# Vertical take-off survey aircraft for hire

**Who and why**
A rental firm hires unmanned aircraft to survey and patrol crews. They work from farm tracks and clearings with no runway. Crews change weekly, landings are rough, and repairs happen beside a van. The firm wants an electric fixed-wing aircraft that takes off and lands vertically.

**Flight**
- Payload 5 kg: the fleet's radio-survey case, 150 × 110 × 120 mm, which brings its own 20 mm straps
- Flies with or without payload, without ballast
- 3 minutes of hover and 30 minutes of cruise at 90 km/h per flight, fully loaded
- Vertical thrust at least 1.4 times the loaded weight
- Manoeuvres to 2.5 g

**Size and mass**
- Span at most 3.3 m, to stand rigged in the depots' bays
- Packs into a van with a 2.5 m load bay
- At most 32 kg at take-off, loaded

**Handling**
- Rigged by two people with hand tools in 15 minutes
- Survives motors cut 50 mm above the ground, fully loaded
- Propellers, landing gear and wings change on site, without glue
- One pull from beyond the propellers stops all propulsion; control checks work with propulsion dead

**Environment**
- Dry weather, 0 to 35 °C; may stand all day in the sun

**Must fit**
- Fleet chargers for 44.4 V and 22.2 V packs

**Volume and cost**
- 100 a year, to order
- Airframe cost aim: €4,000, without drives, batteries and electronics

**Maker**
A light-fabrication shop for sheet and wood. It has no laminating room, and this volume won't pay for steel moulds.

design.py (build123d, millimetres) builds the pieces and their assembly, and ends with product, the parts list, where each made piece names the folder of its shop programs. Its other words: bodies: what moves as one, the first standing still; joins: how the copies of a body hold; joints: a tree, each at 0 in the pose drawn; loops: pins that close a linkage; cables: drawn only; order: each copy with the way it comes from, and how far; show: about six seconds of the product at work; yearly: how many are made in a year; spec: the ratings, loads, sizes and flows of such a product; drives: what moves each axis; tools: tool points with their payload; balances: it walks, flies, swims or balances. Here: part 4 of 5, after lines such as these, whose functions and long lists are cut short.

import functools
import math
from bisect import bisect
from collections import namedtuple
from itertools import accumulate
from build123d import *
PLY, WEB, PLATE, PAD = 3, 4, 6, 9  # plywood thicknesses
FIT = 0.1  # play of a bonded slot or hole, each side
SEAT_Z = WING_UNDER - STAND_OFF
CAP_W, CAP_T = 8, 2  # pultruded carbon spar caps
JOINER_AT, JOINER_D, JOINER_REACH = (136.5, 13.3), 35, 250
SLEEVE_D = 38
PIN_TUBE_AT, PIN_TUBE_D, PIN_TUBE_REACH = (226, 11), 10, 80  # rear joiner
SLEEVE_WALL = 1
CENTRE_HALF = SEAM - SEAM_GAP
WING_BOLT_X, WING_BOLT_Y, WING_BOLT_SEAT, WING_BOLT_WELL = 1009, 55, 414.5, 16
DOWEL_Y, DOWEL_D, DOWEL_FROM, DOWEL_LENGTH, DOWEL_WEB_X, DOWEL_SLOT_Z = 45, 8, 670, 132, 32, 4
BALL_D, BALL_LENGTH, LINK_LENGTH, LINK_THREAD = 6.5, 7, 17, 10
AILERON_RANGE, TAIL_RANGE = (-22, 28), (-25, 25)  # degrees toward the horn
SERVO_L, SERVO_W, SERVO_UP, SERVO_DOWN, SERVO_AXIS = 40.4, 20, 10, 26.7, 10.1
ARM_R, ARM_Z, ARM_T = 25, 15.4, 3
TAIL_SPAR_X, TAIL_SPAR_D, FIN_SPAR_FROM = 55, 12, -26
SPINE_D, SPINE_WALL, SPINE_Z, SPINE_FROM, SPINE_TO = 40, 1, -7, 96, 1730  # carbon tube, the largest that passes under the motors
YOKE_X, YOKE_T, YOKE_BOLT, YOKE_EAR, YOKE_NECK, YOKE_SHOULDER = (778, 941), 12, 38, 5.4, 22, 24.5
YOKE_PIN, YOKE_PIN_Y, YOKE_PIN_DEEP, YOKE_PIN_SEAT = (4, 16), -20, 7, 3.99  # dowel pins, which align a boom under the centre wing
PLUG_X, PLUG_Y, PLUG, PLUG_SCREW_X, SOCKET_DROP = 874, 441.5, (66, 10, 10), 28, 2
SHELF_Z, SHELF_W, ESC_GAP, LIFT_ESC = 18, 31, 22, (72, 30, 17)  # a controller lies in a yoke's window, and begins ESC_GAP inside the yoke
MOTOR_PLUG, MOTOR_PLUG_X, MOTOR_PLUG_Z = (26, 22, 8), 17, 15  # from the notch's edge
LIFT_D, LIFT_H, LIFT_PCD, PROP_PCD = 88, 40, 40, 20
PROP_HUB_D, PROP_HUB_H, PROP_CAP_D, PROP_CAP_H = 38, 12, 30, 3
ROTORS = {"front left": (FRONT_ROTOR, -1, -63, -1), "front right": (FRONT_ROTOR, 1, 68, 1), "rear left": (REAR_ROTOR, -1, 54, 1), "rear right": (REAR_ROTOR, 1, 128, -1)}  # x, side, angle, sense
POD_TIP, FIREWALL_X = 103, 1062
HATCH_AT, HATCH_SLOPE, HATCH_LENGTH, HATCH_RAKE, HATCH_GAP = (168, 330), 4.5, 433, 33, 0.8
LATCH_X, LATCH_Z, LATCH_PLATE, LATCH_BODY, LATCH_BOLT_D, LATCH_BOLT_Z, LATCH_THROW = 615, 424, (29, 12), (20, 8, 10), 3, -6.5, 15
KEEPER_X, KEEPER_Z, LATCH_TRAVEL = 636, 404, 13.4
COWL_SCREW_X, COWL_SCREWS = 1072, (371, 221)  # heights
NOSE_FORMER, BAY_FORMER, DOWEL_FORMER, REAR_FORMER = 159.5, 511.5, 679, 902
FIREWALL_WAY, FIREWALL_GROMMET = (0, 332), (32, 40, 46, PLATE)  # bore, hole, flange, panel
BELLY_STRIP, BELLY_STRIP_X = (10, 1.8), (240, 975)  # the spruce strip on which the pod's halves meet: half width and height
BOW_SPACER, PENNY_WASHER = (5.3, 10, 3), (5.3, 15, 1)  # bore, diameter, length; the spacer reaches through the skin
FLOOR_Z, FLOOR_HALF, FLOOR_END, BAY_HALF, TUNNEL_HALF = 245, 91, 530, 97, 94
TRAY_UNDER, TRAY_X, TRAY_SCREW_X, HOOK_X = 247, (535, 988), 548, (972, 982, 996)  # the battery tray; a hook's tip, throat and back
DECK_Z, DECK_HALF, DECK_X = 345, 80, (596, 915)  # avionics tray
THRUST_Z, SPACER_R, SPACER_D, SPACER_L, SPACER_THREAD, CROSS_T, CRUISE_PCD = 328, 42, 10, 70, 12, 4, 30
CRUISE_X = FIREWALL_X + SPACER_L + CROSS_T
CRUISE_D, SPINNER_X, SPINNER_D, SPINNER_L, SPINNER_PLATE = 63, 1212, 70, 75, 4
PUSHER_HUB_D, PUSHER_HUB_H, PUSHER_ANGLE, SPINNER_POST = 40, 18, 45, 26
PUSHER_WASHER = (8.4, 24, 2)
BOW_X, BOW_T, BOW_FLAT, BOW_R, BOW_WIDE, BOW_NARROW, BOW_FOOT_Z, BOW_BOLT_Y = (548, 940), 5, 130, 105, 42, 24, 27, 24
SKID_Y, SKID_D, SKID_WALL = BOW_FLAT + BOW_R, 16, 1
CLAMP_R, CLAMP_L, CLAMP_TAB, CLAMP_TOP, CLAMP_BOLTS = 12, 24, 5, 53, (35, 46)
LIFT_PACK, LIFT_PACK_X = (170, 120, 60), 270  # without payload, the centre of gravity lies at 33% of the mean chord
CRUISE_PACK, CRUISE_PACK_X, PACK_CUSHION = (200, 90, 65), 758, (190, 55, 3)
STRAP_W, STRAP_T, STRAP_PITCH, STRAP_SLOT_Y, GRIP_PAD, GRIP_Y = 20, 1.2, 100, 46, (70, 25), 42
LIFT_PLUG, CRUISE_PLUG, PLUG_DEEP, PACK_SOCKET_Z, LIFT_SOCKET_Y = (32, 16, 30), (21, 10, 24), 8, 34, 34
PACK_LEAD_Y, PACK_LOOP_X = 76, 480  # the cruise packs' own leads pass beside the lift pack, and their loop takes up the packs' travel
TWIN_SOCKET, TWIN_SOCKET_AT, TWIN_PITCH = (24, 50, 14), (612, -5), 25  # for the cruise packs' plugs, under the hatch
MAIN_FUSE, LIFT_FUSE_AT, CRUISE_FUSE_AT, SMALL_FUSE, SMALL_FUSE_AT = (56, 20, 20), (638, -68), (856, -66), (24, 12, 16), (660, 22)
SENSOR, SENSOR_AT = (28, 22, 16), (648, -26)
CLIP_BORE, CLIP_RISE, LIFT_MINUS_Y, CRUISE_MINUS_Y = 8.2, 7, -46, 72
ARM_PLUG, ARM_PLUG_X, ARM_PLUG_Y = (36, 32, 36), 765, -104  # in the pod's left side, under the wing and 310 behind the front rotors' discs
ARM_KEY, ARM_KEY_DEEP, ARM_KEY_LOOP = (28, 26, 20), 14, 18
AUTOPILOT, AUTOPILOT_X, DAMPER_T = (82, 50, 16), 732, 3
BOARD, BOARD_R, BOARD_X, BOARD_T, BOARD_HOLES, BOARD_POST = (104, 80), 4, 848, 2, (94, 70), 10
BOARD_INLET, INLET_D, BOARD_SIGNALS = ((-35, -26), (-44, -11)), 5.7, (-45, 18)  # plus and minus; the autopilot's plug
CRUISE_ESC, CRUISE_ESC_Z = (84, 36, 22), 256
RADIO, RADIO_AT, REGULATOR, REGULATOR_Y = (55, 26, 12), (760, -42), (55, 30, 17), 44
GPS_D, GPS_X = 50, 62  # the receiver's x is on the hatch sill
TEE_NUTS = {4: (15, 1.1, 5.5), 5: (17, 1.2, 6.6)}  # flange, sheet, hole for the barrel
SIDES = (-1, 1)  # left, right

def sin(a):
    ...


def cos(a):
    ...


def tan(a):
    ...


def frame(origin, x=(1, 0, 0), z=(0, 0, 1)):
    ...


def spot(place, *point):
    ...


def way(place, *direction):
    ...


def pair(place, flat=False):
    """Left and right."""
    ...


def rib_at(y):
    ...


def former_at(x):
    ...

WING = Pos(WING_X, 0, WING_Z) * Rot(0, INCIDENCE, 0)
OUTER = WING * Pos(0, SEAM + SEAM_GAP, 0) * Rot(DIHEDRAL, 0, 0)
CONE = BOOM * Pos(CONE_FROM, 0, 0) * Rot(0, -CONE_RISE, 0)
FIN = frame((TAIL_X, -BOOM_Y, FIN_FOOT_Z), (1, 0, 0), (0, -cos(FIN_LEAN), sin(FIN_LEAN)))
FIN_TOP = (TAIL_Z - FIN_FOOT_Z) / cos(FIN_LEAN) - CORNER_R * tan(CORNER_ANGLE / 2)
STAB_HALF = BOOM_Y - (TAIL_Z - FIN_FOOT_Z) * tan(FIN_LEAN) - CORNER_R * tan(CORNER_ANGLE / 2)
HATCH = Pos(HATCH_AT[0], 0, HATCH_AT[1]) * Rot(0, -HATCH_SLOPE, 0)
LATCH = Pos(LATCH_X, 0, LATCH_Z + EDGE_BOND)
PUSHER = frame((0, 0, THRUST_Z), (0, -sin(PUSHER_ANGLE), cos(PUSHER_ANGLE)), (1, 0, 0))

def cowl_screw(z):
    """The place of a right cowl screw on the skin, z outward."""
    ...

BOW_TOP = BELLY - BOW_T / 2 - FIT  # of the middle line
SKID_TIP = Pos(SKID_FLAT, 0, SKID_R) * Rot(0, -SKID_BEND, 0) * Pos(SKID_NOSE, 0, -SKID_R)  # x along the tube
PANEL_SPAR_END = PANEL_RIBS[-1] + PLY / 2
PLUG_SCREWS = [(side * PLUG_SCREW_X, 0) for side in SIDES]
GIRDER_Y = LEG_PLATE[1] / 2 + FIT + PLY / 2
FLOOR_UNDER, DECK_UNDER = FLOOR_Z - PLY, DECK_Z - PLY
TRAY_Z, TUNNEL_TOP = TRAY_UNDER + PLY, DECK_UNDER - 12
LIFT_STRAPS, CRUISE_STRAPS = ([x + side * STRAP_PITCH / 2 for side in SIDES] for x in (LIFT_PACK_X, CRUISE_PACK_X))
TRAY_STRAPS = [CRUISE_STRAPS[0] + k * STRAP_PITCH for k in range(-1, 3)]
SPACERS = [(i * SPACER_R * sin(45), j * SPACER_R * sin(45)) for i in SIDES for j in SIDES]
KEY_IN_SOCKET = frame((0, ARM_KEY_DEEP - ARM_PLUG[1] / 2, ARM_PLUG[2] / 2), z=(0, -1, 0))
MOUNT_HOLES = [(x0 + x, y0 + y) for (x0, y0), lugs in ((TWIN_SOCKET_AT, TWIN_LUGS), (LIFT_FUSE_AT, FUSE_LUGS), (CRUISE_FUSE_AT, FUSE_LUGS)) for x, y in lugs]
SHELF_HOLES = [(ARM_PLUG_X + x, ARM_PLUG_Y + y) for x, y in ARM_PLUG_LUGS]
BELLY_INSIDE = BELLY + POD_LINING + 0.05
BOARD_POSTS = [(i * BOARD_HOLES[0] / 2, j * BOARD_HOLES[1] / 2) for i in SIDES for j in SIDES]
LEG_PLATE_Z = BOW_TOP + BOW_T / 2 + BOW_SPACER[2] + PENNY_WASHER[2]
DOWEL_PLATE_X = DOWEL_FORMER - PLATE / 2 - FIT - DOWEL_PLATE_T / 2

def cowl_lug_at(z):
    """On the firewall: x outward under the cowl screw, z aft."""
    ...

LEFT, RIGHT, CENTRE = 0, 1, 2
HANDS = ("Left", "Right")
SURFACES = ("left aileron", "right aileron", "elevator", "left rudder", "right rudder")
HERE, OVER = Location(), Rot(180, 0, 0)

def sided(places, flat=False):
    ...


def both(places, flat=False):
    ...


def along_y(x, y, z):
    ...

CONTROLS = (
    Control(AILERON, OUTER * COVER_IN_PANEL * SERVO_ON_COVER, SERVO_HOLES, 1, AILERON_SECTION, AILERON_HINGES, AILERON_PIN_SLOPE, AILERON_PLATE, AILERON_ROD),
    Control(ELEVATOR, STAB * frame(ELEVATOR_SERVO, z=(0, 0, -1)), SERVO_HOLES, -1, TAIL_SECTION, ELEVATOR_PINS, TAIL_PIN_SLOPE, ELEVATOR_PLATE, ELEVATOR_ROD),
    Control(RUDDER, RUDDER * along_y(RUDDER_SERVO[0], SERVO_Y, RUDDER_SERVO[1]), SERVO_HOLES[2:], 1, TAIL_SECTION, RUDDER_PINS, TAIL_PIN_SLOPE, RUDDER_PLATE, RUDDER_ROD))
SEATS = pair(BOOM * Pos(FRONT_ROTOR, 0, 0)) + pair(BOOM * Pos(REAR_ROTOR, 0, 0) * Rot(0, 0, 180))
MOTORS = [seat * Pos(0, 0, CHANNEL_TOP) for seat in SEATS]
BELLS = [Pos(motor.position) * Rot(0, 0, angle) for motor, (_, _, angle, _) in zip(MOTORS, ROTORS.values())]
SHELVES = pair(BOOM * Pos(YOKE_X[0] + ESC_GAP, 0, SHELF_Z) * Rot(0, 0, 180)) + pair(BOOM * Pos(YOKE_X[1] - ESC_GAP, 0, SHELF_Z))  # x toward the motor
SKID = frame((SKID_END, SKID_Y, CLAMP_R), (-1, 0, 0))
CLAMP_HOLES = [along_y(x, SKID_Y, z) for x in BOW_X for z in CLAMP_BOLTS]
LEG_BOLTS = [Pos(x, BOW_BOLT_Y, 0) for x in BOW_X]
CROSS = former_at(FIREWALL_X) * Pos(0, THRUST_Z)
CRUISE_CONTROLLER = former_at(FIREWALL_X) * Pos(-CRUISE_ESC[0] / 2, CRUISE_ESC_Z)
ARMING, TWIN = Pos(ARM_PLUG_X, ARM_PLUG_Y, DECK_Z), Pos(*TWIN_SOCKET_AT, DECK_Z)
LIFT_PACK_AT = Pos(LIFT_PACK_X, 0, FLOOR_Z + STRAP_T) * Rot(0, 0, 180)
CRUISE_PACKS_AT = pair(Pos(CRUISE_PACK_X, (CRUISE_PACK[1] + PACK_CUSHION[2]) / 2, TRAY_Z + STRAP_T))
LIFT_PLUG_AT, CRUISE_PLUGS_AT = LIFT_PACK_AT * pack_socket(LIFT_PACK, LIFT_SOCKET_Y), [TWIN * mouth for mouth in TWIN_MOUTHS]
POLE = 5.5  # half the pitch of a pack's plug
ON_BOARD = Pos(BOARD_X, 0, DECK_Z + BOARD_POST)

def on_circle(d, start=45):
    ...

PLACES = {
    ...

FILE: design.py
    **{f"{name} propeller": [[p * Pos(0, 0, LIFT_H)] * (rotor[3] == sense) for p, rotor in zip(BELLS, ROTORS.values())] for name, sense in (("Anticlockwise", 1), ("Clockwise", -1))},
    "Propeller cap": [[p * Pos(0, 0, LIFT_H + PROP_HUB_H)] for p in BELLS],
    "Propeller screw": [[p * q * Pos(0, 0, LIFT_H + PROP_HUB_H + PROP_CAP_H) for q in on_circle(PROP_PCD)] for p in BELLS],
    # Pod
    "Keel girder": both([rib_at(GIRDER_Y)], True),
    "Nose former": [[former_at(NOSE_FORMER)]],
    "Bay former": [[former_at(BAY_FORMER)]],
    "Dowel former": [[former_at(DOWEL_FORMER)]],
    "Dowel plate": [[former_at(DOWEL_PLATE_X)]],
    "Belly seam strip": [[Pos(sum(BELLY_STRIP_X) / 2, 0, BELLY_INSIDE) * Rot(0, 0, 90)]],
    "Arming shelf": [[Pos(0, 0, DECK_Z - PLY / 2)]],
    "Rear former": [[former_at(REAR_FORMER)]],
    "Firewall": [[former_at(FIREWALL_X - PLATE / 2)]],
    "Leg plate": [[Pos(x, 0, LEG_PLATE_Z + PAD / 2) for x in BOW_X]],
    "Leg nut": both([p * Pos(0, 0, LEG_PLATE_Z + PAD) for p in LEG_BOLTS]),
    "Leg washer": both([p * Pos(0, 0, LEG_PLATE_Z - PENNY_WASHER[2]) for p in LEG_BOLTS]),
    "Wing plate": [[Pos(0, 0, SEAT_Z - PAD / 2)]],
    "Seat nut": both([Pos(WING_BOLT_X, WING_BOLT_Y, SEAT_Z - PAD) * OVER]),
    "Payload floor": [[Pos(0, 0, FLOOR_Z - PLY / 2)]],
    "Battery tray": [[Pos(0, 0, TRAY_Z - PLY / 2)]],
    "Tray block": [[Pos(TRAY_SCREW_X, 0, TRAY_UNDER - PAD / 2)]],
    "Tray nut": [[Pos(TRAY_SCREW_X, 0, TRAY_UNDER - PAD) * OVER]],
    "Tray washer": [[Pos(TRAY_SCREW_X, 0, TRAY_Z)]],
    "Tray screw": [[Pos(TRAY_SCREW_X, 0, TRAY_Z + PENNY_WASHER[2])]],
    "Avionics tray": [[Pos(0, 0, DECK_Z - PLY / 2)]],
    "Hatch sill": [[HATCH * Pos(0, 0, -FIT - PLY / 2)]],
    "Left pod half": [[HERE]],
    "Right pod half": [[HERE]],
    "Hatch": [[HATCH]],
    "Hatch frame": [[HATCH * Pos(0, 0, PLY / 2)]],
    "Latch body": [[LATCH]],
    "Latch bolt": [[LATCH]],
    "Latch keeper": [[former_at(KEEPER_X)]],
    "Upper cowl lug": both([cowl_lug_at(COWL_SCREWS[0])]),
    "Lower cowl lug": both([cowl_lug_at(COWL_SCREWS[1])]),
    "Cowl": [[HERE]],
    "Cowl screw": both([cowl_screw(z) * Pos(0, 0, 0.05) for z in COWL_SCREWS]),
    # Cruise drive
    "Motor spacer": [[CROSS * Pos(*at) for at in SPACERS]],
    "Spacer washer": [[CROSS * Pos(*at, -PLATE) * OVER for at in SPACERS]],
    "Spacer screw": [[CROSS * Pos(*at, -PLATE - 1) * OVER for at in SPACERS]],
    "Motor cross": [[CROSS * Pos(0, 0, SPACER_L + CROSS_T / 2)]],
    "Cross screw": [[CROSS * Pos(*at, SPACER_L + CROSS_T) for at in SPACERS]],
    "Cruise motor screw": [[CROSS * p * Pos(0, 0, SPACER_L) * OVER for p in on_circle(CRUISE_PCD, 0)]],
    "Cruise motor base": [[CROSS * Pos(0, 0, SPACER_L + CROSS_T)]],
    "Cruise motor stator": [[CROSS * Pos(0, 0, SPACER_L + CROSS_T)]],
    "Cruise motor bell": [[PUSHER * Pos(0, 0, CRUISE_X)]],
    "Cruise controller": [[CRUISE_CONTROLLER]],
    "Spinner plate": [[PUSHER * Pos(0, 0, SPINNER_X)]],
    "Pusher propeller": [[PUSHER * Pos(0, 0, SPINNER_X + SPINNER_PLATE + PUSHER_HUB_H) * OVER]],  # its thrust points forward
    "Pusher washer": [[PUSHER * Pos(0, 0, SPINNER_X + SPINNER_PLATE + PUSHER_HUB_H)]],
    "Pusher nut": [[PUSHER * Pos(0, 0, SPINNER_X + SPINNER_PLATE + PUSHER_HUB_H + PUSHER_WASHER[2])]],
    "Spinner": [[PUSHER * Pos(0, 0, SPINNER_X)]],
    "Spinner screw": [[PUSHER * Pos(0, side * SPINNER_POST, SPINNER_X + SPINNER_PLATE + 12) for side in SIDES]],
    # Landing gear
    "Bow": [[Pos(x, 0, 0) for x in BOW_X]],
    "Bow spacer": both([p * Pos(0, 0, BOW_TOP + BOW_T / 2) for p in LEG_BOLTS]),
    "Bow bolt": both([p * Pos(0, 0, BOW_TOP - BOW_T / 2) * OVER for p in LEG_BOLTS]),
    "Skid": sided([SKID]),
    "Skid plug": sided([SKID * former_at(0) * OVER, SKID * SKID_TIP * former_at(0)]),
    "Skid clamp": sided([Pos(0, SKID_Y, CLAMP_R) * former_at(x) for x in BOW_X], True),
    "Clamp screw": sided([p * Pos(0, 0, BOW_T / 2 + CLAMP_TAB) for p in CLAMP_HOLES]),
    "Clamp nut": sided([p * Pos(0, 0, -BOW_T / 2) * OVER for p in CLAMP_HOLES]),
    "Set screw": sided([along_y(x, SKID_Y + SKID_D / 2 + 4, CLAMP_R) for x in BOW_X]),
    # Electrics
    "Lift pack": [[LIFT_PACK_AT]],
    "Cruise pack": [CRUISE_PACKS_AT],
    "Pack cushion": [[along_y(CRUISE_PACK_X, -PACK_CUSHION[2] / 2, TRAY_Z + STRAP_T + CRUISE_PACK[2] / 2)]],
    "Lift plug": [[LIFT_PLUG_AT]],
    "Cruise plug": [CRUISE_PLUGS_AT],
    "Grip pad": both([Pos(LIFT_PACK_X, GRIP_Y, FLOOR_Z)]) + both([Pos(x + STRAP_PITCH / 2, GRIP_Y, TRAY_Z) for x in TRAY_STRAPS[:-1]]),
    "Lift strap": [[former_at(x) * Pos(0, FLOOR_Z) for x in LIFT_STRAPS]],
    "Cruise strap": [[former_at(x) * Pos(0, TRAY_Z) for x in CRUISE_STRAPS]],
    "Arming socket": [[ARMING]],
    "Arming plug": [[ARMING * KEY_IN_SOCKET]],
    "Lanyard": [[frame((ARM_PLUG_X, 0, 0), (0, -1, 0), (-1, 0, 0))]],
    "Twin socket": [[TWIN]],
    "Cruise sensor": [[Pos(*SENSOR_AT, DECK_Z)]],
    "Lift fuse": [[Pos(*LIFT_FUSE_AT, DECK_Z)]],
    "Cruise fuse": [[Pos(*CRUISE_FUSE_AT, DECK_Z)]],
    "Regulator fuse": [[Pos(*SMALL_FUSE_AT, DECK_Z)]],
    "Mount screw": [[Pos(*at, DECK_Z + 2) for at in holes] for holes in (MOUNT_HOLES, SHELF_HOLES)],
    "Mount nut": [[Pos(*at, DECK_UNDER) * OVER for at in holes] for holes in (MOUNT_HOLES, SHELF_HOLES)],
    "Firewall grommet": [[former_at(FIREWALL_X - PLATE / 2) * Pos(*FIREWALL_WAY)]],
    "Cable clip": [[Pos(DECK_X[0] + 5, LIFT_MINUS_Y, DECK_Z), Pos(AUTOPILOT_X, CRUISE_MINUS_Y, DECK_Z), Pos(BOARD_X, CRUISE_MINUS_Y, DECK_Z)]],
    "Damper pad": [[Pos(AUTOPILOT_X, 0, DECK_Z)]],
    "Autopilot": [[Pos(AUTOPILOT_X, 0, DECK_Z + DAMPER_T)]],
    "Radio": [[Pos(*RADIO_AT, DECK_Z)]],
    "Regulator": [[Pos(AUTOPILOT_X, REGULATOR_Y, DECK_Z)]],
    "Satellite receiver": [[HATCH * Pos(GPS_X, 0, -FIT)]],
    "Board post": [[ON_BOARD * Pos(x, y, -BOARD_POST) for x, y in BOARD_POSTS]],
    "Post screw": [[ON_BOARD * Pos(x, y, -BOARD_POST - PLY) * OVER for x, y in BOARD_POSTS]],
    "Distribution board": [[ON_BOARD]],
    "Board screw": [[ON_BOARD * Pos(x, y, BOARD_T) for x, y in BOARD_POSTS]],
}


def placed(kind, piece):
    return [place * piece for group in PLACES[kind] for place in group]


def copies(kind, group=None):
    """(name, place) of a kind's copies, or of one group of them."""
    numbered = enumerate(((k, place) for k, places in enumerate(PLACES[kind]) for place in places), 1)
    return [(f"{kind}-{n}", place) for n, (k, place) in numbered if group in (None, k)]


def names(*kinds, group=None):
    return [name for kind in kinds for name, _ in copies(kind, group)]


# ======================================================================== Parts list
# Every machine screw without a nylon-insert nut goes in with removable thread locker; those into tee nuts are tightened to 1.5 N m
SCREWS = {
    "Wing bolt": (7380, 5, 25), "Boom bolt": (4762, 5, 20), "Bow bolt": (7380, 5, 20), "Tail screw": (7380, 4, 30), "Clamp screw": (7380, 4, 16),
    "Lift motor screw": (7380, 4, 8), "Channel screw": (7380, 3, 8), "Propeller screw": (7380, 3, 20), "Arm screw": (7380, 3, 10), "Link screw": (7380, 3, 14),
    "Spacer screw": (4762, 4, 16), "Cross screw": (4762, 4, 12), "Cruise motor screw": (4762, 4, 10), "Spinner screw": (4762, 3, 12), "Post screw": (7380, 3, 8), "Board screw": (7380, 3, 6),
    "Mount screw": (7380, 3, 10), "Tray screw": (4762, 5, 16), "Plug screw": (4762, 3, 16)}
TAPPING_SCREWS = {
    "Servo screw": (2.9, 9.5), "Controller screw": (2.9, 9.5), "Cowl screw": (2.9, 9.5),
    "Cover screw": (2.2, 13), "Long horn screw": (2.2, 22), "Horn screw": (2.2, 19), "Short horn screw": (2.2, 16)}
TUBES = {  # outside, bore, length
    "Joiner": (JOINER_D - FIT, JOINER_D - 2, 2 * JOINER_REACH), "Joiner sleeve": (SLEEVE_D, JOINER_D, 2 * CENTRE_HALF),
    "Rear joiner": (PIN_TUBE_D - FIT, PIN_TUBE_D - 2, 2 * PIN_TUBE_REACH), "Rear sleeve": (PIN_TUBE_D + 2 * SLEEVE_WALL, PIN_TUBE_D, PIN_TUBE_REACH + 2),
    "Stabiliser spar": (TAIL_SPAR_D, TAIL_SPAR_D - 2, 2 * (STAB_HALF - FIT)), "Fin spar": (TAIL_SPAR_D, TAIL_SPAR_D - 2, round(FIN_TOP + 1 - FIN_SPAR_FROM)),
    "Boom tube": (SPINE_D, SPINE_D - 2 * SPINE_WALL, SPINE_TO - SPINE_FROM), "Wing dowel": (DOWEL_D, 0, DOWEL_LENGTH)}
LAY_UPS = {"Joiner sleeve": ", wound at +-45 degrees", "Boom tube": ", roll-wrapped"}
CARBON = 1.55e-3  # grams a cubic millimetre
GREY, CREAM = "light grey paint", "#e6dcc0 plastic"
PANEL_RIB_KINDS = [kind for kind in PLACES if kind.endswith(" rib") and kind.split()[0] in ("Root", "Second", "Third", "Fourth", "Fifth", "Sixth", "Seventh", "Tip")]


def hands(*kinds):
    return [f"{hand} {kind}" for kind in kinds for hand in HANDS]


def made(material, finish, *kinds):
    return {kind: {"folder": kind.lower().replace(" ", "_"), "material": material, "finish": finish} for kind in kinds}


def bought(name, material, finish, grams, *threads):
    return {"bought": name, "material": material, "finish": finish, "grams": grams, **({"threads": list(threads)} if threads else {})}


def thread(d, start, end, male=False):
    return {"male": male, "d": d, "pitch": {3: 0.5, 4: 0.7, 5: 0.8, 8: 1.25}[d], "from": list(start), "to": list(end)}


def tapped_circle(d, pcd, z0, z1, start=45):
    return [thread(d, spot(p, 0, 0, z0), spot(p, 0, 0, z1)) for p in on_circle(pcd, start)]


def tee_nut(d, grams):
    return bought(f"round-base bonding tee nut M{d} x 8, steel", "mild steel", "zinc steel", grams, thread(d, (0, 0, TEE_NUTS[d][1] - 8), (0, 0, TEE_NUTS[d][1])))


LIFT_MOTOR = "brushless outrunner motor 9010, 160 KV, 12S, 44.4 V, 60 A, 2600 W, 3.6 N m"
CRUISE_MOTOR = "brushless outrunner motor 6350, 280 KV, 6S, 22.2 V, 100 A, 2200 W, 3.4 N m"  # at full throttle, standing: 79 A, and 98 A on full packs
SERVO = "digital servo with 25 mm arm, standard size, metal gears, 6 V, 2.6 A, 2 N m"
ARMING_UNIT = "anti-spark arming socket with one loop key for two circuits, 60 V, 150 A each, 300 A for 30 s"
PIECES = {
    **made("ABS", GREY, "Centre top skin", "Centre bottom skin", "Stabiliser top skin", "Stabiliser bottom skin", "Fin outer skin", "Boom keel", "Boom nose", "Tail cone keel", "Hatch", "Cowl",
           *hands("top skin", "bottom skin", "fin inner skin", "boom deck", "tail cone deck", "pod half")),
    **made("plywood", "birch", "Centre spar web", "Centre rib", "Centre end rib", "Dowel web", "Hardpoint", "Panel spar web", *PANEL_RIB_KINDS, "Servo frame", "Tail rib", "Stabiliser end rib",
           "Tray block", "Boom former", "Keel girder", "Nose former", "Bay former", "Dowel former", "Rear former", "Leg plate", "Wing plate", "Payload floor", "Battery tray", "Avionics tray",
           "Hatch sill", "Hatch frame", "Latch keeper", "Dowel rib", "Boom rib", "Probe pad", "Arming shelf"),
    **made("plywood", GREY, "Firewall", "Aileron riblet", "Fin servo rib"),
    **made("spruce", "spruce", "Centre rear spar", "Centre nose strip", "Panel nose strip", "Fin nose strip", "Stabiliser nose strip", "Boom seam strip", "Belly seam strip"),
    **made("spruce", GREY, "Elevator", "Elevator spar", *hands("aileron", "aileron spar", "rudder", "rudder spar")),
    **made("PA12", GREY, "Front motor block", "Rear motor block", "Elevator servo seat", *hands("tip cap", "tail corner", "servo cover")),
    **made("PA12", "white plastic", "Bolt block", "Upper cowl lug", "Lower cowl lug", "Joiner saddle", "Controller seat", *hands("fin socket")),
    **made("PA12", CREAM, "Aileron horn", "Elevator horn", "Rudder horn", "Horn plate", "Rudder horn plate"),
    **made("aluminium 5052-H32", "aluminium", "Front channel", "Rear channel", "Motor cross", "Controller carrier", "Dowel plate"),
    **made("aluminium 6061-T6", "aluminium", "Yoke", "Motor spacer", "Skid clamp"),
    **made("aluminium 6061-T6", "black paint", "Skid", "Propeller cap"),
    **made("aluminium 7075-T6", "black paint", "Bow"),
    **made("FR4", "green", "Distribution board"),
    **{kind: {"bought": f"ISO{standard} M{d}x{length}"} for kind, (standard, d, length) in SCREWS.items()},
    **{kind: {"bought": f"TAPPING {d}x{length}"} for kind, (d, length) in TAPPING_SCREWS.items()},
    **{kind: bought(f"carbon {f'tube {d:.0f} x {bore}' if bore else f'rod {d}'}, {length:.0f} long{LAY_UPS.get(kind, '')}", "carbon fibre", "black plastic", round(CARBON * length * math.pi * (d * d - bore * bore) / 4))
       for kind, (d, bore, length) in TUBES.items()},
    **{kind: bought(f"pultruded carbon strip {CAP_W} x {CAP_T}, {length:.0f} long", "carbon fibre", "black plastic", round(CARBON * CAP_W * CAP_T * length))
       for kind, length in (("Centre spar cap", 2 * CENTRE_HALF), ("Panel spar cap", PANEL_SPAR_END))},
    **{f"{kind} pushrod": {"bought": f"ROD M3x{control.rod}"} for kind, control in zip(("Aileron", "Elevator", "Rudder"), CONTROLS)},
    "Hardpoint nut": tee_nut(5, 2.7), "Leg nut": tee_nut(5, 2.7), "Seat nut": tee_nut(5, 2.7), "Tray nut": tee_nut(5, 2.7), "Tail nut": tee_nut(4, 2),
    "Lock nut": {"bought": "ISO4032 M3"}, "Link nut": {"bought": "ISO10511 M3"}, "Clamp nut": {"bought": "ISO10511 M4"}, "Pusher nut": {"bought": "ISO7040 M8"},
    "Seat washer": {"bought": "ISO7089 M6"}, "Mount nut": {"bought": "ISO10511 M3"},
    "Bow spacer": bought("aluminium round spacer M5 x 3, plain, outside 10", "aluminium", "aluminium", 0.5),
    "Channel insert": {"bought": "INSERT M3x6"}, "Set screw": {"bought": "ISO4026 M4x4"}, "Yoke pin": {"bought": f"ISO2338 {YOKE_PIN[0]}x{YOKE_PIN[1]}"},
    **{f"{kind} washer": bought("large or penny washer ISO7093 M5, 15 x 1, zinc steel", "mild steel", "zinc steel", 1.2) for kind in ("Wing", "Leg", "Tray")},
    "Pusher washer": bought("large or penny washer ISO7093 M8, 24 x 2, zinc steel", "mild steel", "zinc steel", 6.2),
    "Spacer washer": bought("large or penny washer ISO7093 M4, 12 x 1, zinc steel", "mild steel", "zinc steel", 0.8),
    "Board post": bought("hexagon standoff M3 x 10, female-female, 5.5 across flats, brass", "brass", "brass", 1.76, thread(3, (0, 0, 0), (0, 0, 5)), thread(3, (0, 0, 10), (0, 0, 5))),
    "Skid plug": bought("tube end plug or cap, plug for tube dia. 16 x 1-2", "polyethylene", "black plastic", 1),
    "Lift motor base": bought(LIFT_MOTOR, "aluminium", "black paint", 70, *tapped_circle(4, LIFT_PCD, 0, 8)),
    "Lift motor stator": bought(LIFT_MOTOR, "electrical steel and copper", "copper", 270),
    "Lift motor bearing": bought(LIFT_MOTOR, "bearing steel", "steel", 9),
    "Lift motor bell": bought(LIFT_MOTOR, "aluminium, steel and magnets", "black paint", 170, *tapped_circle(3, PROP_PCD, LIFT_H, LIFT_H - 6.5)),
    "Anticlockwise propeller": bought("carbon propeller 24 x 7.2 in, anticlockwise", "carbon fibre", "#24262b plastic", 75),
    "Clockwise propeller": bought("carbon propeller 24 x 7.2 in, clockwise", "carbon fibre", "#24262b plastic", 75),
    "Lift controller": bought("brushless speed controller 80 A, 12S, 44.4 V, opto-coupled, with over-current cut-out", "aluminium", "#a8482c paint", 90),
    "Motor plug": bought("keyed plug and socket MR60, 3 poles, 60 A", "nylon and gilt brass", "#a8482c plastic", 9),
    "Cruise motor base": bought(CRUISE_MOTOR, "aluminium and two ball bearings", "black paint", 85, *tapped_circle(4, CRUISE_PCD, 0, 7.5, 0)),
    "Cruise motor stator": bought(CRUISE_MOTOR, "electrical steel and copper", "copper", 310),
    "Cruise motor bell": bought(CRUISE_MOTOR, "aluminium, steel and magnets", "black paint", 255, thread(8, (0, 0, SPINNER_X - CRUISE_X + 36), (0, 0, SPINNER_X - CRUISE_X + 18), True)),
    "Cruise controller": bought("brushless speed controller 100 A, 120 A for 10 s, 6S, 22.2 V", "aluminium", "#a8482c paint", 110),
    "Pusher propeller": bought("wooden pusher propeller 20 x 14 in, left-handed", "beech", "#dba75a paint", 105),
    "Spinner plate": bought("spinner 70 mm, vented, with back plate", "aluminium", "#c8161e paint", 35, *[thread(3, (0, side * SPINNER_POST, SPINNER_PLATE + 8), (0, side * SPINNER_POST, SPINNER_PLATE - 2)) for side in SIDES]),
    "Spinner": bought("spinner 70 mm, vented, with back plate", "nylon", "#c8161e plastic", 25),
    "Servo case": bought(SERVO, "pa6, glass-filled", "black plastic", 58.8),
    "Servo output": bought(SERVO, "aluminium", "#8a1c1c paint", 4, thread(3, (ARM_R, 0, ARM_Z + ARM_T), (ARM_R, 0, ARM_Z))),
    "Hinge fork": bought("model aircraft pin hinge, 3 mm", "nylon", "white plastic", 0.2),
    "Hinge eye": bought("model aircraft pin hinge, 3 mm", "nylon", "white plastic", 0.2),
    "Link ball": bought("ball link M3, flanged ball", "brass", "brass", 0.8),
    "Link socket": bought("ball link M3, flanged ball", "nylon", "black plastic", 0.4, thread(3, (LINK_LENGTH, 0, 0), (LINK_LENGTH - LINK_THREAD, 0, 0))),
    "Latch body": bought("spring hatch latch, 3 mm bolt", "aluminium", "aluminium", 5),
    "Latch bolt": bought("spring hatch latch, 3 mm bolt", "steel", "steel", 2),
    "Boom plug": bought("keyed cable plug with screw lock, 4 power poles 60 A and 10 signal poles 5 A, sealed", "nylon and gilt brass", "black plastic", 16),
    "Boom socket": bought("keyed panel socket with screw lock, 4 power poles 60 A and 10 signal poles 5 A, sealed", "nylon and gilt brass", "black plastic", 16,
                          *[thread(3, (*at, 0), (*at, -PLUG[2])) for at in PLUG_SCREWS]),
    "Tail plug": bought("angled snap-in plug 8 mm, 3 poles 4 A, keyed", "nylon and gilt brass", "black plastic", 1.5),
    "Tail socket": bought("snap-in socket 8 mm, 3 poles 4 A, keyed", "nylon and gilt brass", "black plastic", 1.5),
    "Panel plug": bought("blind-mate servo plug, 7 poles 5 A, keyed", "nylon and gilt brass", "black plastic", 3),

    "Panel socket": bought("blind-mate servo socket, 7 poles 5 A, keyed", "nylon and gilt brass", "black plastic", 3),
    "Lift pack": bought("lithium polymer battery 12S, 44.4 V, 10 Ah, 25 C, hard case with socket, protection and thermistor", "lithium polymer", "#2a2d33 plastic", 2700),
    "Cruise pack": bought("lithium-ion battery 6S, 22.2 V, 30 Ah, 5 C, hard case with 340 mm leads, protection and thermistor", "lithium-ion", "#2a2d33 plastic", 2600),
    "Lift strap": bought("hook-and-loop battery strap 20 x 450", "fabric", "black fabric", 8),
    "Cruise strap": bought("hook-and-loop battery strap 20 x 600", "fabric", "black fabric", 10),
    "Arming socket": bought(ARMING_UNIT, "nylon and gilt brass", "black plastic", 55),
    "Arming plug": bought(ARMING_UNIT, "nylon and gilt brass", "#d9b310 plastic", 35),
    "Lanyard": bought("braided nylon pull cord 6 x 2, 1 m, with starter handle", "nylon", "red fabric", 35),
    "Twin socket": bought("keyed panel socket, two XT90 in parallel, anti-spark", "nylon and gilt brass", "#d9b310 plastic", 24),
    "Cruise sensor": bought("Hall current and voltage sensor 150 A, 60 V", "nylon and copper", "black plastic", 20),
    "Lift plug": bought("keyed plug QS10, 2 poles, 180 A, 400 A peak", "nylon and gilt brass", "black plastic", 28),
    "Cruise plug": bought("keyed plug XT90, 2 poles, 90 A peak", "nylon and gilt brass", "#d9b310 plastic", 8),
    "Lift fuse": bought("MIDI fuse 150 A, 58 V, in a holder with lid", "nylon and copper", "black plastic", 30),
    "Cruise fuse": bought("MIDI fuse 100 A, 32 V, in a holder with lid", "nylon and copper", "black plastic", 30),
    "Regulator fuse": bought("mini blade fuse 7.5 A, 32 V, in an in-line holder", "nylon and copper", "black plastic", 6),
    "Grip pad": bought("self-adhesive hook-and-loop tape 70 x 25", "fabric", "black fabric", 1),
    "Firewall grommet": bought("rubber grommet for a 40 mm hole, 40 x 32, 6 mm panel", "rubber", "black rubber", 6),
    "Cable clip": bought("self-adhesive nylon cable clip 8 mm", "nylon", "white plastic", 0.3),
    "Lanyard clip": bought("self-adhesive nylon cable clip 8 mm, hinged to open", "nylon", "white plastic", 0.3),
    "Pack cushion": bought("self-adhesive foam pad 190 x 55 x 3", "foam", "grey foam", 3),
    "Damper pad": bought("double-sided damping foam pad 82 x 50 x 3", "foam", "grey foam", 2),
    "Autopilot": bought("autopilot 5 V 2 W, inertial sensors, barometer, CAN, two battery inputs, 14 outputs on a 20 A rail", "ABS", "#303236 plastic", 40),
    "Radio": bought("control and telemetry radio 5 V 1 W, 900 MHz, with aerial", "aluminium", "#303236 paint", 25),
    "Regulator": bought("dual regulator 22.2 V to 6 V 20 A and 5 V 3 A", "aluminium", "#1f4f9c paint", 60),
    "Satellite receiver": bought("satellite receiver, 5 V 0.5 W", "ABS", "black plastic", 32),
    "Air-speed probe": bought("underwing pitot-static probe with pressure sensor and compass, CAN, 5 V 0.3 W", "nylon and aluminium", "black plastic", 14),
}


# ======================================================================== Joins
def join(kind, *others, how="glue", group=None):
    """Each copy of the others to the one copy of a kind that it lies next to."""
    return [[min(copies(kind, group if len(PLACES[kind]) > 1 else None), key=lambda own: (own[1].position - place.position).length)[0], name, how]
            for other in others for name, place in copies(other, group if len(PLACES[other]) > 1 else None)]


def nearest(kind, place):
    return min(copies(kind), key=lambda own: (own[1].position - place.position).length)[0]


def side_joins(side):
    hand = HANDS[side]
    ribs = PANEL_RIB_KINDS
    panel = [
        ("Panel spar web", *ribs, "Panel spar cap"), (f"{hand} aileron spar", *ribs, "Aileron riblet"), ("Joiner", *ribs[:2], "Joiner saddle"), ("Panel spar web", "Joiner saddle"), ("Rear joiner", *ribs[:2]), ("Root rib", "Panel plug", "Hardpoint"),
        ("Second rib", "Hardpoint"), ("Servo frame", *ribs[3:5]), ("Panel nose strip", *ribs, f"{hand} top skin", f"{hand} bottom skin"),
        (f"{hand} top skin", *ribs, f"{hand} aileron spar", f"{hand} tip cap", f"{hand} bottom skin"), (f"{hand} bottom skin", *ribs, f"{hand} aileron spar", f"{hand} tip cap", "Hardpoint", "Servo frame"),
        ("Centre end rib", "Rear sleeve", "Panel socket", "Boom socket", "Joiner sleeve")]
    fin = [
        ("Fin spar", "Tail rib", "Fin servo rib", f"{hand} tail corner", f"{hand} fin socket"), (f"{hand} rudder spar", "Tail rib", "Fin servo rib"),
        *[(skin, "Tail rib", "Fin servo rib", f"{hand} rudder spar", f"{hand} tail corner", "Fin nose strip") for skin in ("Fin outer skin", f"{hand} fin inner skin")],
        ("Fin outer skin", f"{hand} fin inner skin"), ("Fin nose strip", "Tail rib", "Fin servo rib")]
    blocks = "Front motor block", "Rear motor block"
    boom = [
        ("Boom tube", *blocks, "Boom former", "Yoke", f"{hand} fin socket"), ("Boom keel", *blocks, "Boom former", "Boom nose", "Boom seam strip"), ("Boom nose", blocks[0]),
        (f"{hand} boom deck", *blocks, "Boom former", "Boom keel", "Boom seam strip"), ("Tail cone keel", f"{hand} fin socket", blocks[1]), (f"{hand} tail cone deck", f"{hand} fin socket", "Tail cone keel")]
    return [pair_ for kinds in panel + fin + boom for pair_ in join(*kinds, group=side)] + join("Skid", "Skid plug", how="press", group=side) + join("Yoke", "Yoke pin", how="press", group=side)


HINGE_SPARS = ("Left aileron spar", "Right aileron spar", "Elevator spar", "Left rudder spar", "Right rudder spar")
FORMERS = ("Nose former", "Bay former", "Dowel former", "Rear former", "Firewall")
CENTRE_RIB_KINDS = ("Dowel rib", "Centre rib", "Boom rib")
JOINS = [
    *side_joins(LEFT), *side_joins(RIGHT),
    *join("Centre spar web", *CENTRE_RIB_KINDS, "Centre end rib", "Centre spar cap", "Wing dowel"), *join("Joiner sleeve", *CENTRE_RIB_KINDS), *join("Dowel web", "Wing dowel", "Dowel rib"),
    *join("Centre nose strip", *CENTRE_RIB_KINDS, "Centre end rib"), *join("Centre top skin", "Centre nose strip"), *join("Centre bottom skin", "Centre nose strip"),
    *join("Centre rear spar", *CENTRE_RIB_KINDS, "Bolt block"), *join("Centre top skin", *CENTRE_RIB_KINDS, "Centre end rib", "Centre rear spar", "Dowel web", "Centre bottom skin"),
    *join("Centre bottom skin", *CENTRE_RIB_KINDS, "Centre end rib", "Centre rear spar", "Bolt block"), *join("Centre bottom skin", "Hardpoint", group=CENTRE),
    *[[nearest(rib, place), name, "glue"] for rib in ("Boom rib", "Centre end rib") for name, place in copies("Hardpoint", CENTRE)],
    *join("Boom rib", "Rear sleeve"), *join("Left bottom skin", "Probe pad", "Lanyard clip"), *join("Sixth rib", "Probe pad"),
    *[[skin, cap, "glue"] for skin, cap in zip(("Centre bottom skin-1", "Centre top skin-1", *names(*(f"{hand} {skin} skin" for hand in HANDS for skin in ("bottom", "top")))), names("Centre spar cap", "Panel spar cap"))],
    *[j for kind in ("Stabiliser spar", "Elevator spar", "Stabiliser nose strip", "Stabiliser top skin", "Stabiliser bottom skin") for j in join(kind, "Tail rib", group=CENTRE) + join(kind, "Stabiliser end rib")],
    *join("Elevator spar", "Stabiliser top skin", "Stabiliser bottom skin"), *[["Elevator servo seat-1", rib, "glue"] for rib in names("Tail rib", group=CENTRE)[:2]],
    *join("Stabiliser nose strip", "Stabiliser top skin", "Stabiliser bottom skin"), *join("Stabiliser top skin", "Stabiliser bottom skin"), *join("Stabiliser end rib", "Tail socket"),
    *[[names("Boom tube")[k % 2], seat, "glue"] for k, seat in enumerate(names("Controller seat"))],
    *[j for k, spar in enumerate(HINGE_SPARS) for j in join(spar, "Hinge fork", group=k) + join(SURFACES[k].capitalize(), "Hinge eye", group=k)],
    *[j for kind in (*FORMERS[1:], "Payload floor", "Tray block") for j in join(kind, "Keel girder")],
    *[[plate, girder, "glue"] for plate in names("Leg plate") for girder in names("Keel girder")], ["Leg plate-1", "Bay former-1", "glue"], ["Leg plate-2", "Rear former-1", "glue"],
    *join("Nose former", "Payload floor", "Hatch sill"), *join("Bay former", "Hatch sill"), *join("Avionics tray", "Dowel former", "Rear former"),
    *join("Rear former", "Wing plate"), *join("Firewall", "Wing plate", "Upper cowl lug", "Lower cowl lug"),
    *join("Dowel former", "Dowel plate"), *join("Arming shelf", "Avionics tray", "Dowel former", "Rear former", "Left pod half"), *join("Belly seam strip", *FORMERS[1:4], *hands("pod half")),
    # These stick on with double-sided tape, and peel off to be changed
    *join("Avionics tray", "Damper pad", "Radio", "Regulator", "Regulator fuse", "Cruise sensor", "Cable clip"), *join("Damper pad", "Autopilot"), *join("Hatch sill", "Satellite receiver"),
    *[j for k in range(len(ROTORS)) for j in join("Controller carrier", "Lift controller", group=k)],
    ["Cruise pack-1", "Pack cushion-1", "glue"],
    *[j for k, floor in enumerate(("Payload floor", "Battery tray")) for j in join(floor, "Grip pad", group=k)],
    *[[block, plug, "glue"] for block, plug in zip(names("Front motor block", "Rear motor block"), names("Motor plug"))],
    # The plugs are held by their sprung pins, and pull out by hand
    *join("Lift pack", "Lift plug", how="press"), *join("Twin socket", "Cruise plug", how="press"), *join("Tail socket", "Tail plug", how="press"),
    *[j for half in hands("pod half") for j in join(half, *FORMERS, "Keel girder", "Wing plate", "Hatch sill", "Latch keeper") if j[1] != ("Keel girder-2" if half[0] == "L" else "Keel girder-1")],
    *join("Left pod half", "Right pod half"), *join("Hatch", "Hatch frame", "Latch body"),
    ["Lanyard-1", "Arming plug-1", "tie"],  # it slides freely in its clips
    *join("Hatch sill", "Hatch frame", how="rests"),  # and is held down by its tongue in the nose former and its latch in the keeper
    *[j for wood, nut in (("Hardpoint", "Hardpoint nut"), ("Leg plate", "Leg nut"), ("Leg plate", "Leg washer"), ("Tray block", "Tray nut"), ("Wing plate", "Seat nut"), ("Stabiliser end rib", "Tail nut")) for j in join(wood, nut)],
    *[[min(copies("Hardpoint") + copies("Bolt block"), key=lambda own: abs(own[1].position.Y - place.position.Y) + abs(own[1].position.X - place.position.X) / 10)[0], name, "glue"] for name, place in copies("Seat washer")],
    # The straps close by hook and loop, and a patch under each pack grips its pad
    *[[strap, held, "tie"] for kind, floor in (("Lift", "Payload floor"), ("Cruise", "Battery tray")) for strap in names(f"{kind} strap") for held in names(f"{kind} pack", floor)],
]


# ======================================================================== Axes
HORNS = (("Aileron horn", LEFT), ("Aileron horn", RIGHT), ("Elevator horn", 0), ("Rudder horn", LEFT), ("Rudder horn", RIGHT))
HORN_FITTINGS = ("Horn plate", "Rudder horn plate", "Long horn screw", "Horn screw", "Short horn screw")
PUSHRODS = ("Aileron pushrod", "Elevator pushrod", "Rudder pushrod")
PROPELLERS = ("Anticlockwise propeller", "Clockwise propeller")
BODIES, JOINTS, LOOPS, DRIVES = {"airframe": []}, [], [], []


def hinge(name, place, axis, **more):
    JOINTS.append({"name": name, "type": "hinge", "on": "airframe", "moves": name, "at": list(place.position), "axis": list(way(place, *axis)), **more})


for k, (rotor, (_, _, _, sense)) in enumerate(ROTORS.items()):
    BODIES[f"{rotor} rotor"] = names("Lift motor bell", *PROPELLERS, "Propeller cap", "Propeller screw", group=k)
    hinge(f"{rotor} rotor", MOTORS[k], (0, 0, sense))
    DRIVES.append({"joint": f"{rotor} rotor", "by": names("Lift motor stator", "Lift motor bell", group=k), "rated": 2.5, "peak": 3.6, "speed": 36000})
BODIES["pusher"] = names("Cruise motor bell", "Spinner plate", "Pusher propeller", "Pusher washer", "Pusher nut", "Spinner", "Spinner screw")
hinge("pusher", PUSHER * Pos(0, 0, CRUISE_X), (0, 0, 1))
DRIVES.append({"joint": "pusher", "by": names("Cruise motor stator", "Cruise motor bell"), "rated": 2.5, "peak": 3.4, "speed": 36000})
BODIES["latch"] = names("Latch bolt")  # its spring lies inside the bought latch
JOINTS.append({"name": "latch", "type": "slide", "on": "airframe", "moves": "latch", "at": list(LATCH.position), "axis": [-1, 0, 0], "range": [0, LATCH_TRAVEL]})
BODIES["arming key"] = names("Arming plug", "Lanyard")  # its sprung contacts hold it
JOINTS.append({"name": "arming key", "type": "slide", "on": "airframe", "moves": "arming key", "at": list((ARMING * KEY_IN_SOCKET).position), "axis": [0, -1, 0], "range": [0, ARM_KEY_DEEP - 4], "comes_out": True})
for k, name in enumerate(SURFACES):
    (on_arm, arm), (on_horn, end) = copies("Link ball", k)
    BODIES[name] = names(name.capitalize()) + names(HORNS[k][0], group=HORNS[k][1]) + names(*HORN_FITTINGS, "Hinge eye", "Link screw", "Link nut", group=k) + [on_horn]
    BODIES[f"{name} servo"] = names("Servo output", "Arm screw", group=k) + [on_arm]
    BODIES[f"{name} pushrod"] = names("Link socket", "Lock nut", *PUSHRODS, group=k)
    hinge(name, PLACES["Hinge fork"][k][0], (0, 1, 0), range=list(AILERON_RANGE if "aileron" in name else TAIL_RANGE))
    hinge(f"{name} servo", PLACES["Servo case"][k][0], (0, 0, 1), range=[-45, 45])
    JOINTS.append({"name": f"{name} pushrod", "type": "ball", "on": f"{name} servo", "moves": f"{name} pushrod", "at": list(arm.position), "axis": list(way(arm, 0, 0, 1)), "range": {"tilt": [-20, 20], "lean": [-20, 20], "turn": [-60, 60]}})
    LOOPS.append({"between": [f"{name} pushrod", name], "type": "ball", "at": list(end.position), "axis": list(way(end, 0, 0, 1))})
    DRIVES.append({"joint": name, "by": names("Servo case", "Servo output", group=k), "rated": 0.8, "peak": 2.4, "speed": 310})


# ======================================================================== Order of assembly
AFT, FORWARD, UP, DOWN = (1, 0, 0), (-1, 0, 0), (0, 0, 1), (0, 0, -1)


def put(kind, group=None, toward=None, travel=60, own=(0, 0, 1)):
    """Steps that bring copies in from one direction, or each from its own axis."""
    ways = {}
    for name, place in copies(kind, group):
        ways.setdefault(tuple(round(v, 5) for v in toward or way(place, *own)), []).append(name)
    return [{"put": put_names, "from": list(direction), "travel": travel} for direction, put_names in ways.items()]


def one(name, toward, travel=60):
    return [{"put": [name] if isinstance(name, str) else name, "from": list(toward), "travel": travel}]


def by_path(name, *moves, **more):
    return [{"put": [name] if isinstance(name, str) else name, "path": [list(move) for move in moves], **more}]


def built(group, *steps):
    return [{"group": group, "steps": sum(steps, [])}]


def outward(side):
    return 0, SIDES[side], 0


def surface_steps(k):
    """Horn and hinges go on to a control surface, the surface on to its spar, and the pushrod between horn and arm."""
    name, place = SURFACES[k], PLACES["Hinge fork"][k][0]
    halves = zip(names("Hinge fork", group=k), copies("Hinge eye", k))
    links = list(zip(names("Link ball", group=k), copies("Link socket", k)))
    rod = names(*PUSHRODS, group=k)[0]
    return (
        built(name, put(name.capitalize()), put(*HORNS[k], own=DOWN), *[put(kind, k) for kind in HORN_FITTINGS], *[one([fork, eye], way(at, *FORWARD), 30) for fork, (eye, at) in halves])
        + one(f"@{name}", way(place, *AFT), 40)
        + built(f"{name} pushrod", one(rod, UP), put("Lock nut", k, travel=20, own=DOWN), *[one([ball, socket], way(at, *FORWARD), 20) for ball, (socket, at) in links])
        + one(f"@{name} pushrod", way(place, *DOWN), 40) + put("Arm screw", k, travel=15) + put("Link screw", k, travel=20) + put("Link nut", k, travel=15))


def servo_steps(k, toward):
    return one(names("Servo case", "Servo output", group=k), toward) + put("Servo screw", k, travel=15)


def centre_wing_steps():
    up, down = way(WING, *UP), way(WING, *DOWN)
    return built(
        "centre wing", put("Centre spar web"), *[put(kind, None, up) for kind in (*CENTRE_RIB_KINDS, "Centre end rib")], put("Centre spar cap", own=(0, 1, 0)), put("Centre rear spar", None, up),
        put("Dowel web", None, up), put("Wing dowel", None, FORWARD, 140), put("Joiner sleeve", travel=910), put("Rear sleeve", travel=140), put("Panel socket"), put("Bolt block", None, way(WING, *AFT)),
        put("Centre nose strip", own=FORWARD), put("Hardpoint", CENTRE, DOWN), put("Hardpoint nut", CENTRE), put("Centre bottom skin", None, down), put("Seat washer", CENTRE, travel=15), put("Boom socket"), put("Centre top skin", None, up))


def panel_steps(side):
    hand, panel = HANDS[side], pair(OUTER)[side]
    up, down, aft, inboard = way(panel, *UP), way(panel, *DOWN), way(panel, *AFT), outward(1 - side)
    cover = PLACES[f"{hand} servo cover"][0][0]
    return built(
        f"{hand} panel", put("Panel spar web", side), *[put(kind, side, up) for kind in PANEL_RIB_KINDS], put("Panel spar cap", side, own=(0, 1, 0)), put(f"{hand} aileron spar", None, up),
        put("Aileron riblet", side, aft), put("Panel nose strip", side, own=FORWARD), put("Joiner saddle", side, aft), put("Joiner", side, inboard, 280),
        put("Rear joiner", side, inboard, 140), put("Panel plug", side), put("Hardpoint", side, down), put("Hardpoint nut", side),
        put(f"{hand} tip cap", None, outward(side)), put(f"{hand} bottom skin", None, down), put("Seat washer", side, travel=15), put("Servo frame", side, up), put("Probe pad") * (side == LEFT),
        put(f"{hand} top skin", None, up), (put("Air-speed probe", own=DOWN) + put("Cover screw", CENTRE, travel=15) + put("Lanyard clip")) * (side == LEFT),
        built(f"{hand} servo cover", put(f"{hand} servo cover"), servo_steps(side, way(cover, *UP))), one(f"@{hand} servo cover", way(cover, *DOWN)), put("Cover screw", side, travel=15),
        surface_steps(side))


def stabiliser_steps():
    ribs = names("Tail rib", group=CENTRE)
    return built(
        "stabiliser", put("Stabiliser spar"), *[one(rib, outward(k % 2), 400) for k, rib in enumerate(ribs)], *[put("Stabiliser end rib", side, outward(side)) for side in (LEFT, RIGHT)],
        put("Tail nut", travel=20), put("Elevator servo seat"), put("Elevator spar", None, AFT), put("Stabiliser nose strip", None, FORWARD), put("Tail socket", travel=20),
        put("Stabiliser bottom skin", None, DOWN), put("Stabiliser top skin"), put("Tail plug", travel=20), servo_steps(2, DOWN), surface_steps(2))


def boom_steps(side):
    hand, fin, cone = HANDS[side], pair(FIN)[side], pair(CONE)[side]
    upward, (root_rib, top_rib) = way(fin, 0, -SIDES[side], 0), names("Tail rib", group=side)
    steps = built(
        f"{hand} fin", put("Fin spar", side), one(root_rib, -upward), put("Fin servo rib", side, upward, 180), one(top_rib, upward, 100),
        put(f"{hand} rudder spar", None, AFT), put("Fin nose strip", side, FORWARD), put("Fin outer skin", side), put(f"{hand} fin inner skin", own=DOWN), put(f"{hand} tail corner", None, upward),
        servo_steps(3 + side, way(fin, *DOWN)), surface_steps(3 + side))
    # Everything is bonded on the tube, and the leads are laid, while the boom lies open from below; the keel closes it last
    steps += put(f"{hand} boom deck") + put("Yoke", side, UP, 100) + put("Yoke pin", side, travel=15) + put("Boom tube", side, AFT, 1350)
    for (end, k, toward), former in zip((("Front", side, FORWARD), ("Rear", 2 + side, AFT)), names("Boom former", group=side)):
        steps += one(former, toward, 540) + put("Controller seat", k)
        steps += built(f"{hand} {end} block", put(f"{end} motor block", side), put("Channel insert", k, travel=15)) + one(f"@{hand} {end} block", toward, 350)
    steps += put("Boom seam strip", side, DOWN) + put(f"{hand} fin socket", None, AFT) + put("Boom nose", side) + put("Boom keel", side, DOWN)
    steps += put("Tail cone keel", side, own=DOWN) + put(f"{hand} tail cone deck") + one(f"@{hand} fin", upward)
    for end, k in (("Front", side), ("Rear", 2 + side)):
        steps += built(f"{hand} {end} controller", put("Controller carrier", k), put("Lift controller", k))
        steps += by_path(f"@{hand} {end} controller", way(SHELVES[k], ESC_GAP - LIFT_ESC[0] - YOKE_T, 0, 0), (0, 0, 60)) + put("Controller screw", k, travel=15)
        steps += by_path(names("Motor plug", group=k), way(SEATS[k], -MOTOR_PLUG_X - MOTOR_PLUG[0], 0, 0), (0, 0, 60))
        motor = names("Lift motor base", "Lift motor stator", "Lift motor bearing", "Lift motor bell", group=k)
        steps += built(f"{hand} {end} motor", put(f"{end} channel", side), one(motor, UP), put("Lift motor screw", k, travel=20)) + one(f"@{hand} {end} motor", UP) + put("Channel screw", k, travel=15)
    return built(f"{hand} boom", steps)


def pod_steps():
    firewall = built(
        "firewall", put("Firewall"), put("Firewall grommet"), put("Motor spacer"), put("Spacer washer"), put("Spacer screw", travel=25), put("Upper cowl lug"), put("Lower cowl lug"), put("Cruise controller", travel=90),
        put("Controller screw", 4, travel=15), put("Wing plate", None, UP), put("Seat nut", travel=15))
    tray = built(
        "tray", put("Avionics tray"), put("Board post"), put("Post screw", travel=15), put("Distribution board"), put("Board screw", travel=15), put("Damper pad"), put("Autopilot"), put("Radio"),
        *[put(kind) for kind in ("Regulator", "Twin socket", "Cruise sensor", "Lift fuse", "Cruise fuse", "Regulator fuse", "Cable clip")], put("Mount screw", 0, travel=15), put("Mount nut", 0, travel=15))
    tray += built("arming shelf", put("Arming shelf"), one(names("Arming socket", "Arming plug"), UP), put("Mount screw", 1, travel=15), put("Mount nut", 1, travel=15))
    frame_steps = (
        put("Keel girder") + put("Leg plate", None, DOWN) + put("Leg nut") + put("Leg washer", None, DOWN) + [step for kind in FORMERS[1:4] for step in put(kind, None, UP)] + one("@firewall", AFT)
        + built("tray block", put("Tray block"), put("Tray nut")) + one("@tray block", UP) + put("Payload floor") + put("Belly seam strip", None, DOWN)
        + built("battery tray", put("Battery tray"), put("Grip pad", 1)) + one("@battery tray", FORWARD, 460) + put("Grip pad", 0)
        + by_path("@tray", (0, 0, 6), (-340, 0, 0)) + one("@arming shelf", outward(LEFT)) + put("Dowel plate", None, FORWARD) + put("Hatch sill") + put("Nose former", None, FORWARD) + put("Satellite receiver")
        + put("Left pod half", None, outward(LEFT), 130) + put("Right pod half", None, outward(RIGHT), 130))
    gear = put("Bow spacer", None, DOWN, 15) + put("Bow", None, DOWN) + put("Bow bolt", travel=25)
    for side in (LEFT, RIGHT):
        gear += put("Skid clamp", side, outward(side)) + put("Clamp screw", side, travel=25) + put("Clamp nut", side, travel=15) + put("Skid", side, FORWARD, 500)
        gear += put("Set screw", side, travel=10) + put("Skid plug", side, travel=20)
    drive = built("cruise motor", put("Motor cross"), one(names("Cruise motor base", "Cruise motor stator", "Cruise motor bell"), AFT), put("Cruise motor screw", travel=15))
    drive += one("@cruise motor", AFT) + put("Cross screw", travel=20) + put("Cowl", None, AFT, 200) + put("Cowl screw", travel=15)
    opening = HATCH_AT[0] + HATCH_LENGTH / 2
    packs = built("left pack", one("Cruise pack-1", UP), put("Pack cushion"))
    for name, place in zip(("@left pack", "Cruise pack-2"), CRUISE_PACKS_AT):
        packs += by_path(name, (opening - CRUISE_PACK_X, 0, 0), (0, -place.position.Y / 2, 0), (0, 0, 250))
    packs += by_path("Lift pack-1", (opening - LIFT_PACK_X, 0, 0), (0, 0, 250))
    packs += [{"put": [strap], "in_place": "tied"} for strap in names("Cruise strap", "Lift strap")] + put("Cruise plug", travel=15)
    packs += put("Lift plug", travel=15) + put("Tray washer", travel=200) + put("Tray screw", travel=20)
    hatch = built("hatch", put("Hatch"), put("Hatch frame", own=DOWN))
    hatch += by_path("@hatch", (9, 0, 1), (0, 0, 100), turn={"at": list(spot(HATCH, 0, 0, 45)), "axis": [0, -1, 0], "angle": 8})
    hatch += by_path(names("Latch body", "Latch bolt"), (-40 * cos(50), 0, 40 * sin(50)), turn={"at": list(spot(LATCH, LATCH_PLATE[0] / 2, 0, 0)), "axis": [0, 1, 0], "angle": 50})
    hatch += by_path("Latch keeper-1", (8, 0, 0), (0, 0, -29), (140, 0, 0), (0, 0, 120))
    return firewall + tray + frame_steps + gear + drive + packs + hatch


# Each boom's plug hangs on its slack leads, and is screwed into its socket before the boom is lifted on to its pins
ORDER = (
    pod_steps() + centre_wing_steps() + by_path("@centre wing", (85, 0, 0), (0, 0, 100)) + put("Wing washer") + put("Wing bolt", travel=30)
    + [step for side in (LEFT, RIGHT) for step in panel_steps(side) + one(f"@{HANDS[side]} panel", outward(side), 280)]
    + built("booms and tail", stabiliser_steps(), boom_steps(LEFT), boom_steps(RIGHT), one("@stabiliser", UP), one("@Left boom", outward(LEFT)), one("@Right boom", outward(RIGHT)), put("Tail screw", travel=40))
    + put("Boom plug", None, DOWN, 20) + put("Plug screw", travel=20) + by_path("@booms and tail", (0, 0, -60), (1400, 0, 0)) + put("Boom bolt", travel=25)
    + [{"put": names("Lanyard"), "in_place": "tied"}]
    + put(PROPELLERS[0]) + put(PROPELLERS[1]) + put("Propeller cap") + put("Propeller screw", travel=25)
    + [step for kind in ("Spinner plate", "Pusher propeller", "Pusher washer", "Pusher nut", "Spinner", "Spinner screw") for step in put(kind, None, AFT)])


# ======================================================================== Cables
RED, BLACK, SIGNAL = "red rubber", "black rubber", "grey rubber"
LIFT_MAIN_D, MAIN_D, PACK_D, BRANCH_D, PHASE_D, TRUNK_D, SERVO_LEAD_D, REGULATOR_LEAD_D, THROTTLE_D = 8, 6, 5, 4, 3.5, 5, 3, 2.5, 2
BEND = 3.3  # diameters of radius
WING_RUN_Z, AUTOPILOT_TOP, LOW, HIGH = 427, DECK_Z + DAMPER_T + AUTOPILOT[2], DECK_Z + CLIP_RISE, 392  # the last two: levels of the leads over the avionics tray
SERVO_OUTLET = (SERVO_AXIS, -5, -20)


def lead(d, finish, *corners, side=1):
    """Straight runs from corner to corner, joined by bends."""
    corners = [Vector(x, side * y, z) for x, y, z in corners]
    ways = [(b - a).normalized() for a, b in zip(corners, corners[1:])]
    through = [(corners[0], ways[0])]
    for corner, before, after in zip(corners[1:], ways, ways[1:]):
        back = BEND * d * tan(before.get_angle(after) / 2)
        through += [(corner - before * back, before), (corner + after * back, after)] * (back > 0.1)
    through.append((corners[-1], ways[-1]))
    return {"d": d, "finish": finish, "through": [["airframe", [round(v, 2) for v in at], [round(v, 4) for v in heading]] for at, heading in through]}


def within(place, *points):
    return [spot(place, *point) for point in points]


def down_to(place, x, y, z, top):
    """The last two corners of a lead that comes down on to a terminal from the height top."""
    end = spot(place, x, y, z)
    return (end.X, end.Y, top), end


def ends(at, size, z=LOW, y=0):
    """The terminals in the front and the rear face of a unit."""
    return [(at[0] + side * size[0] / 2, at[1] + y, z) for side in SIDES]


def lift_cables():
    x, y, z = spot(LIFT_PLUG_AT, 0, 0, LIFT_PLUG[2])
    fuse, key = ends(LIFT_FUSE_AT, MAIN_FUSE, LOW + 3), ends((ARM_PLUG_X, ARM_PLUG_Y), ARM_PLUG, LOW + 22)
    plus, minus = (down_to(ON_BOARD, *at, BOARD_T, HIGH) for at in BOARD_INLET)

    def from_plug(pole, level):
        return (x, y + pole, z), (x + 20, y + pole, z), (460, 7 - BAY_HALF, level), (540, 7 - BAY_HALF, level)

    return [
        lead(LIFT_MAIN_D, RED, *from_plug(-POLE, 338), (585, *fuse[0][1:]), fuse[0]),
        lead(LIFT_MAIN_D, RED, fuse[1], (686, *fuse[1][1:]), (724, *key[0][1:]), key[0]),
        lead(LIFT_MAIN_D, RED, key[1], (plus[0][0], *key[1][1:]), *plus),
        lead(LIFT_MAIN_D, BLACK, *from_plug(POLE, 322), (583, LIFT_MINUS_Y, LOW), (622, LIFT_MINUS_Y, LOW), (676, -38, HIGH - 2), (740, -38, HIGH), *minus)]


def cruise_cables():
    controller, wall = Pos(FIREWALL_X + CRUISE_ESC[2] / 2, 0, CRUISE_ESC_Z + CRUISE_ESC[1] / 2), FIREWALL_WAY[1] - 4
    sensor, key, fuse, small = ends(SENSOR_AT, SENSOR), ends((ARM_PLUG_X, ARM_PLUG_Y), ARM_PLUG), ends(CRUISE_FUSE_AT, MAIN_FUSE), ends(SMALL_FUSE_AT, SMALL_FUSE)
    (twin_x, twin_y), twin_rear, regulator = TWIN_SOCKET_AT, TWIN_SOCKET_AT[0] + TWIN_SOCKET[0] / 2, AUTOPILOT_X - REGULATOR[0] / 2
    cables = []
    for side, plug in zip(SIDES, CRUISE_PLUGS_AT):
        for pole, finish in zip(SIDES, (BLACK, RED)):
            (x, y, z), lane, level = spot(plug, pole * POLE, 0, CRUISE_PLUG[2]), side * PACK_LEAD_Y + pole * 3.5, TRAY_Z + PACK_SOCKET_Z
            cables.append(lead(PACK_D, finish, (CRUISE_PACK_X - CRUISE_PACK[0] / 2, lane, level), (PACK_LOOP_X, lane, level), (PACK_LOOP_X, lane * 0.8, z), (560, y, z), (x, y, z)))
    cables += [
        lead(MAIN_D, RED, (twin_rear, *sensor[0][1:]), sensor[0]),
        lead(MAIN_D, RED, sensor[1], (678, *sensor[1][1:]), (716, *key[0][1:]), key[0]),
        lead(MAIN_D, RED, key[1], (797, *key[1][1:]), (814, *fuse[0][1:]), fuse[0]),
        lead(MAIN_D, RED, fuse[1], (930, *fuse[1][1:]), (1035, -7, wall), *down_to(controller, 0, -7, 0, wall)),
        lead(MAIN_D, BLACK, (twin_x, twin_y + TWIN_SOCKET[1] / 2, LOW), (twin_x, CRUISE_MINUS_Y, LOW), (930, CRUISE_MINUS_Y, LOW), (1035, 7, wall), *down_to(controller, 0, 7, 0, wall)),
        lead(REGULATOR_LEAD_D, RED, (twin_rear, 8, LOW), (630, 8, LOW), (642, *small[0][1:]), small[0]),
        lead(REGULATOR_LEAD_D, RED, small[1], (678, *small[1][1:]), (692, REGULATOR_Y - 5, LOW), (regulator, REGULATOR_Y - 5, LOW)),
        lead(REGULATOR_LEAD_D, BLACK, (twin_rear, 15, LOW), (630, 15, LOW), (645, REGULATOR_Y + 5, LOW), (regulator, REGULATOR_Y + 5, LOW)),
        lead(THROTTLE_D, SIGNAL, (AUTOPILOT_X + AUTOPILOT[0] / 2, 16, 351), (785, 16, 351), (785, 55, 351), (930, 55, 351), (1030, 0, wall + 9), *down_to(controller, 0, 0, 0, wall + 9))]
    for y in (-5, 0, 5):
        base = (CRUISE_X + 5.5, y, THRUST_Z - math.sqrt(30**2 - y**2))
        cables.append(lead(BRANCH_D, BLACK, (FIREWALL_X + CRUISE_ESC[2], 2 * y, CRUISE_ESC_Z + 12), (base[0], y, CRUISE_ESC_Z + 12), base))
    return cables
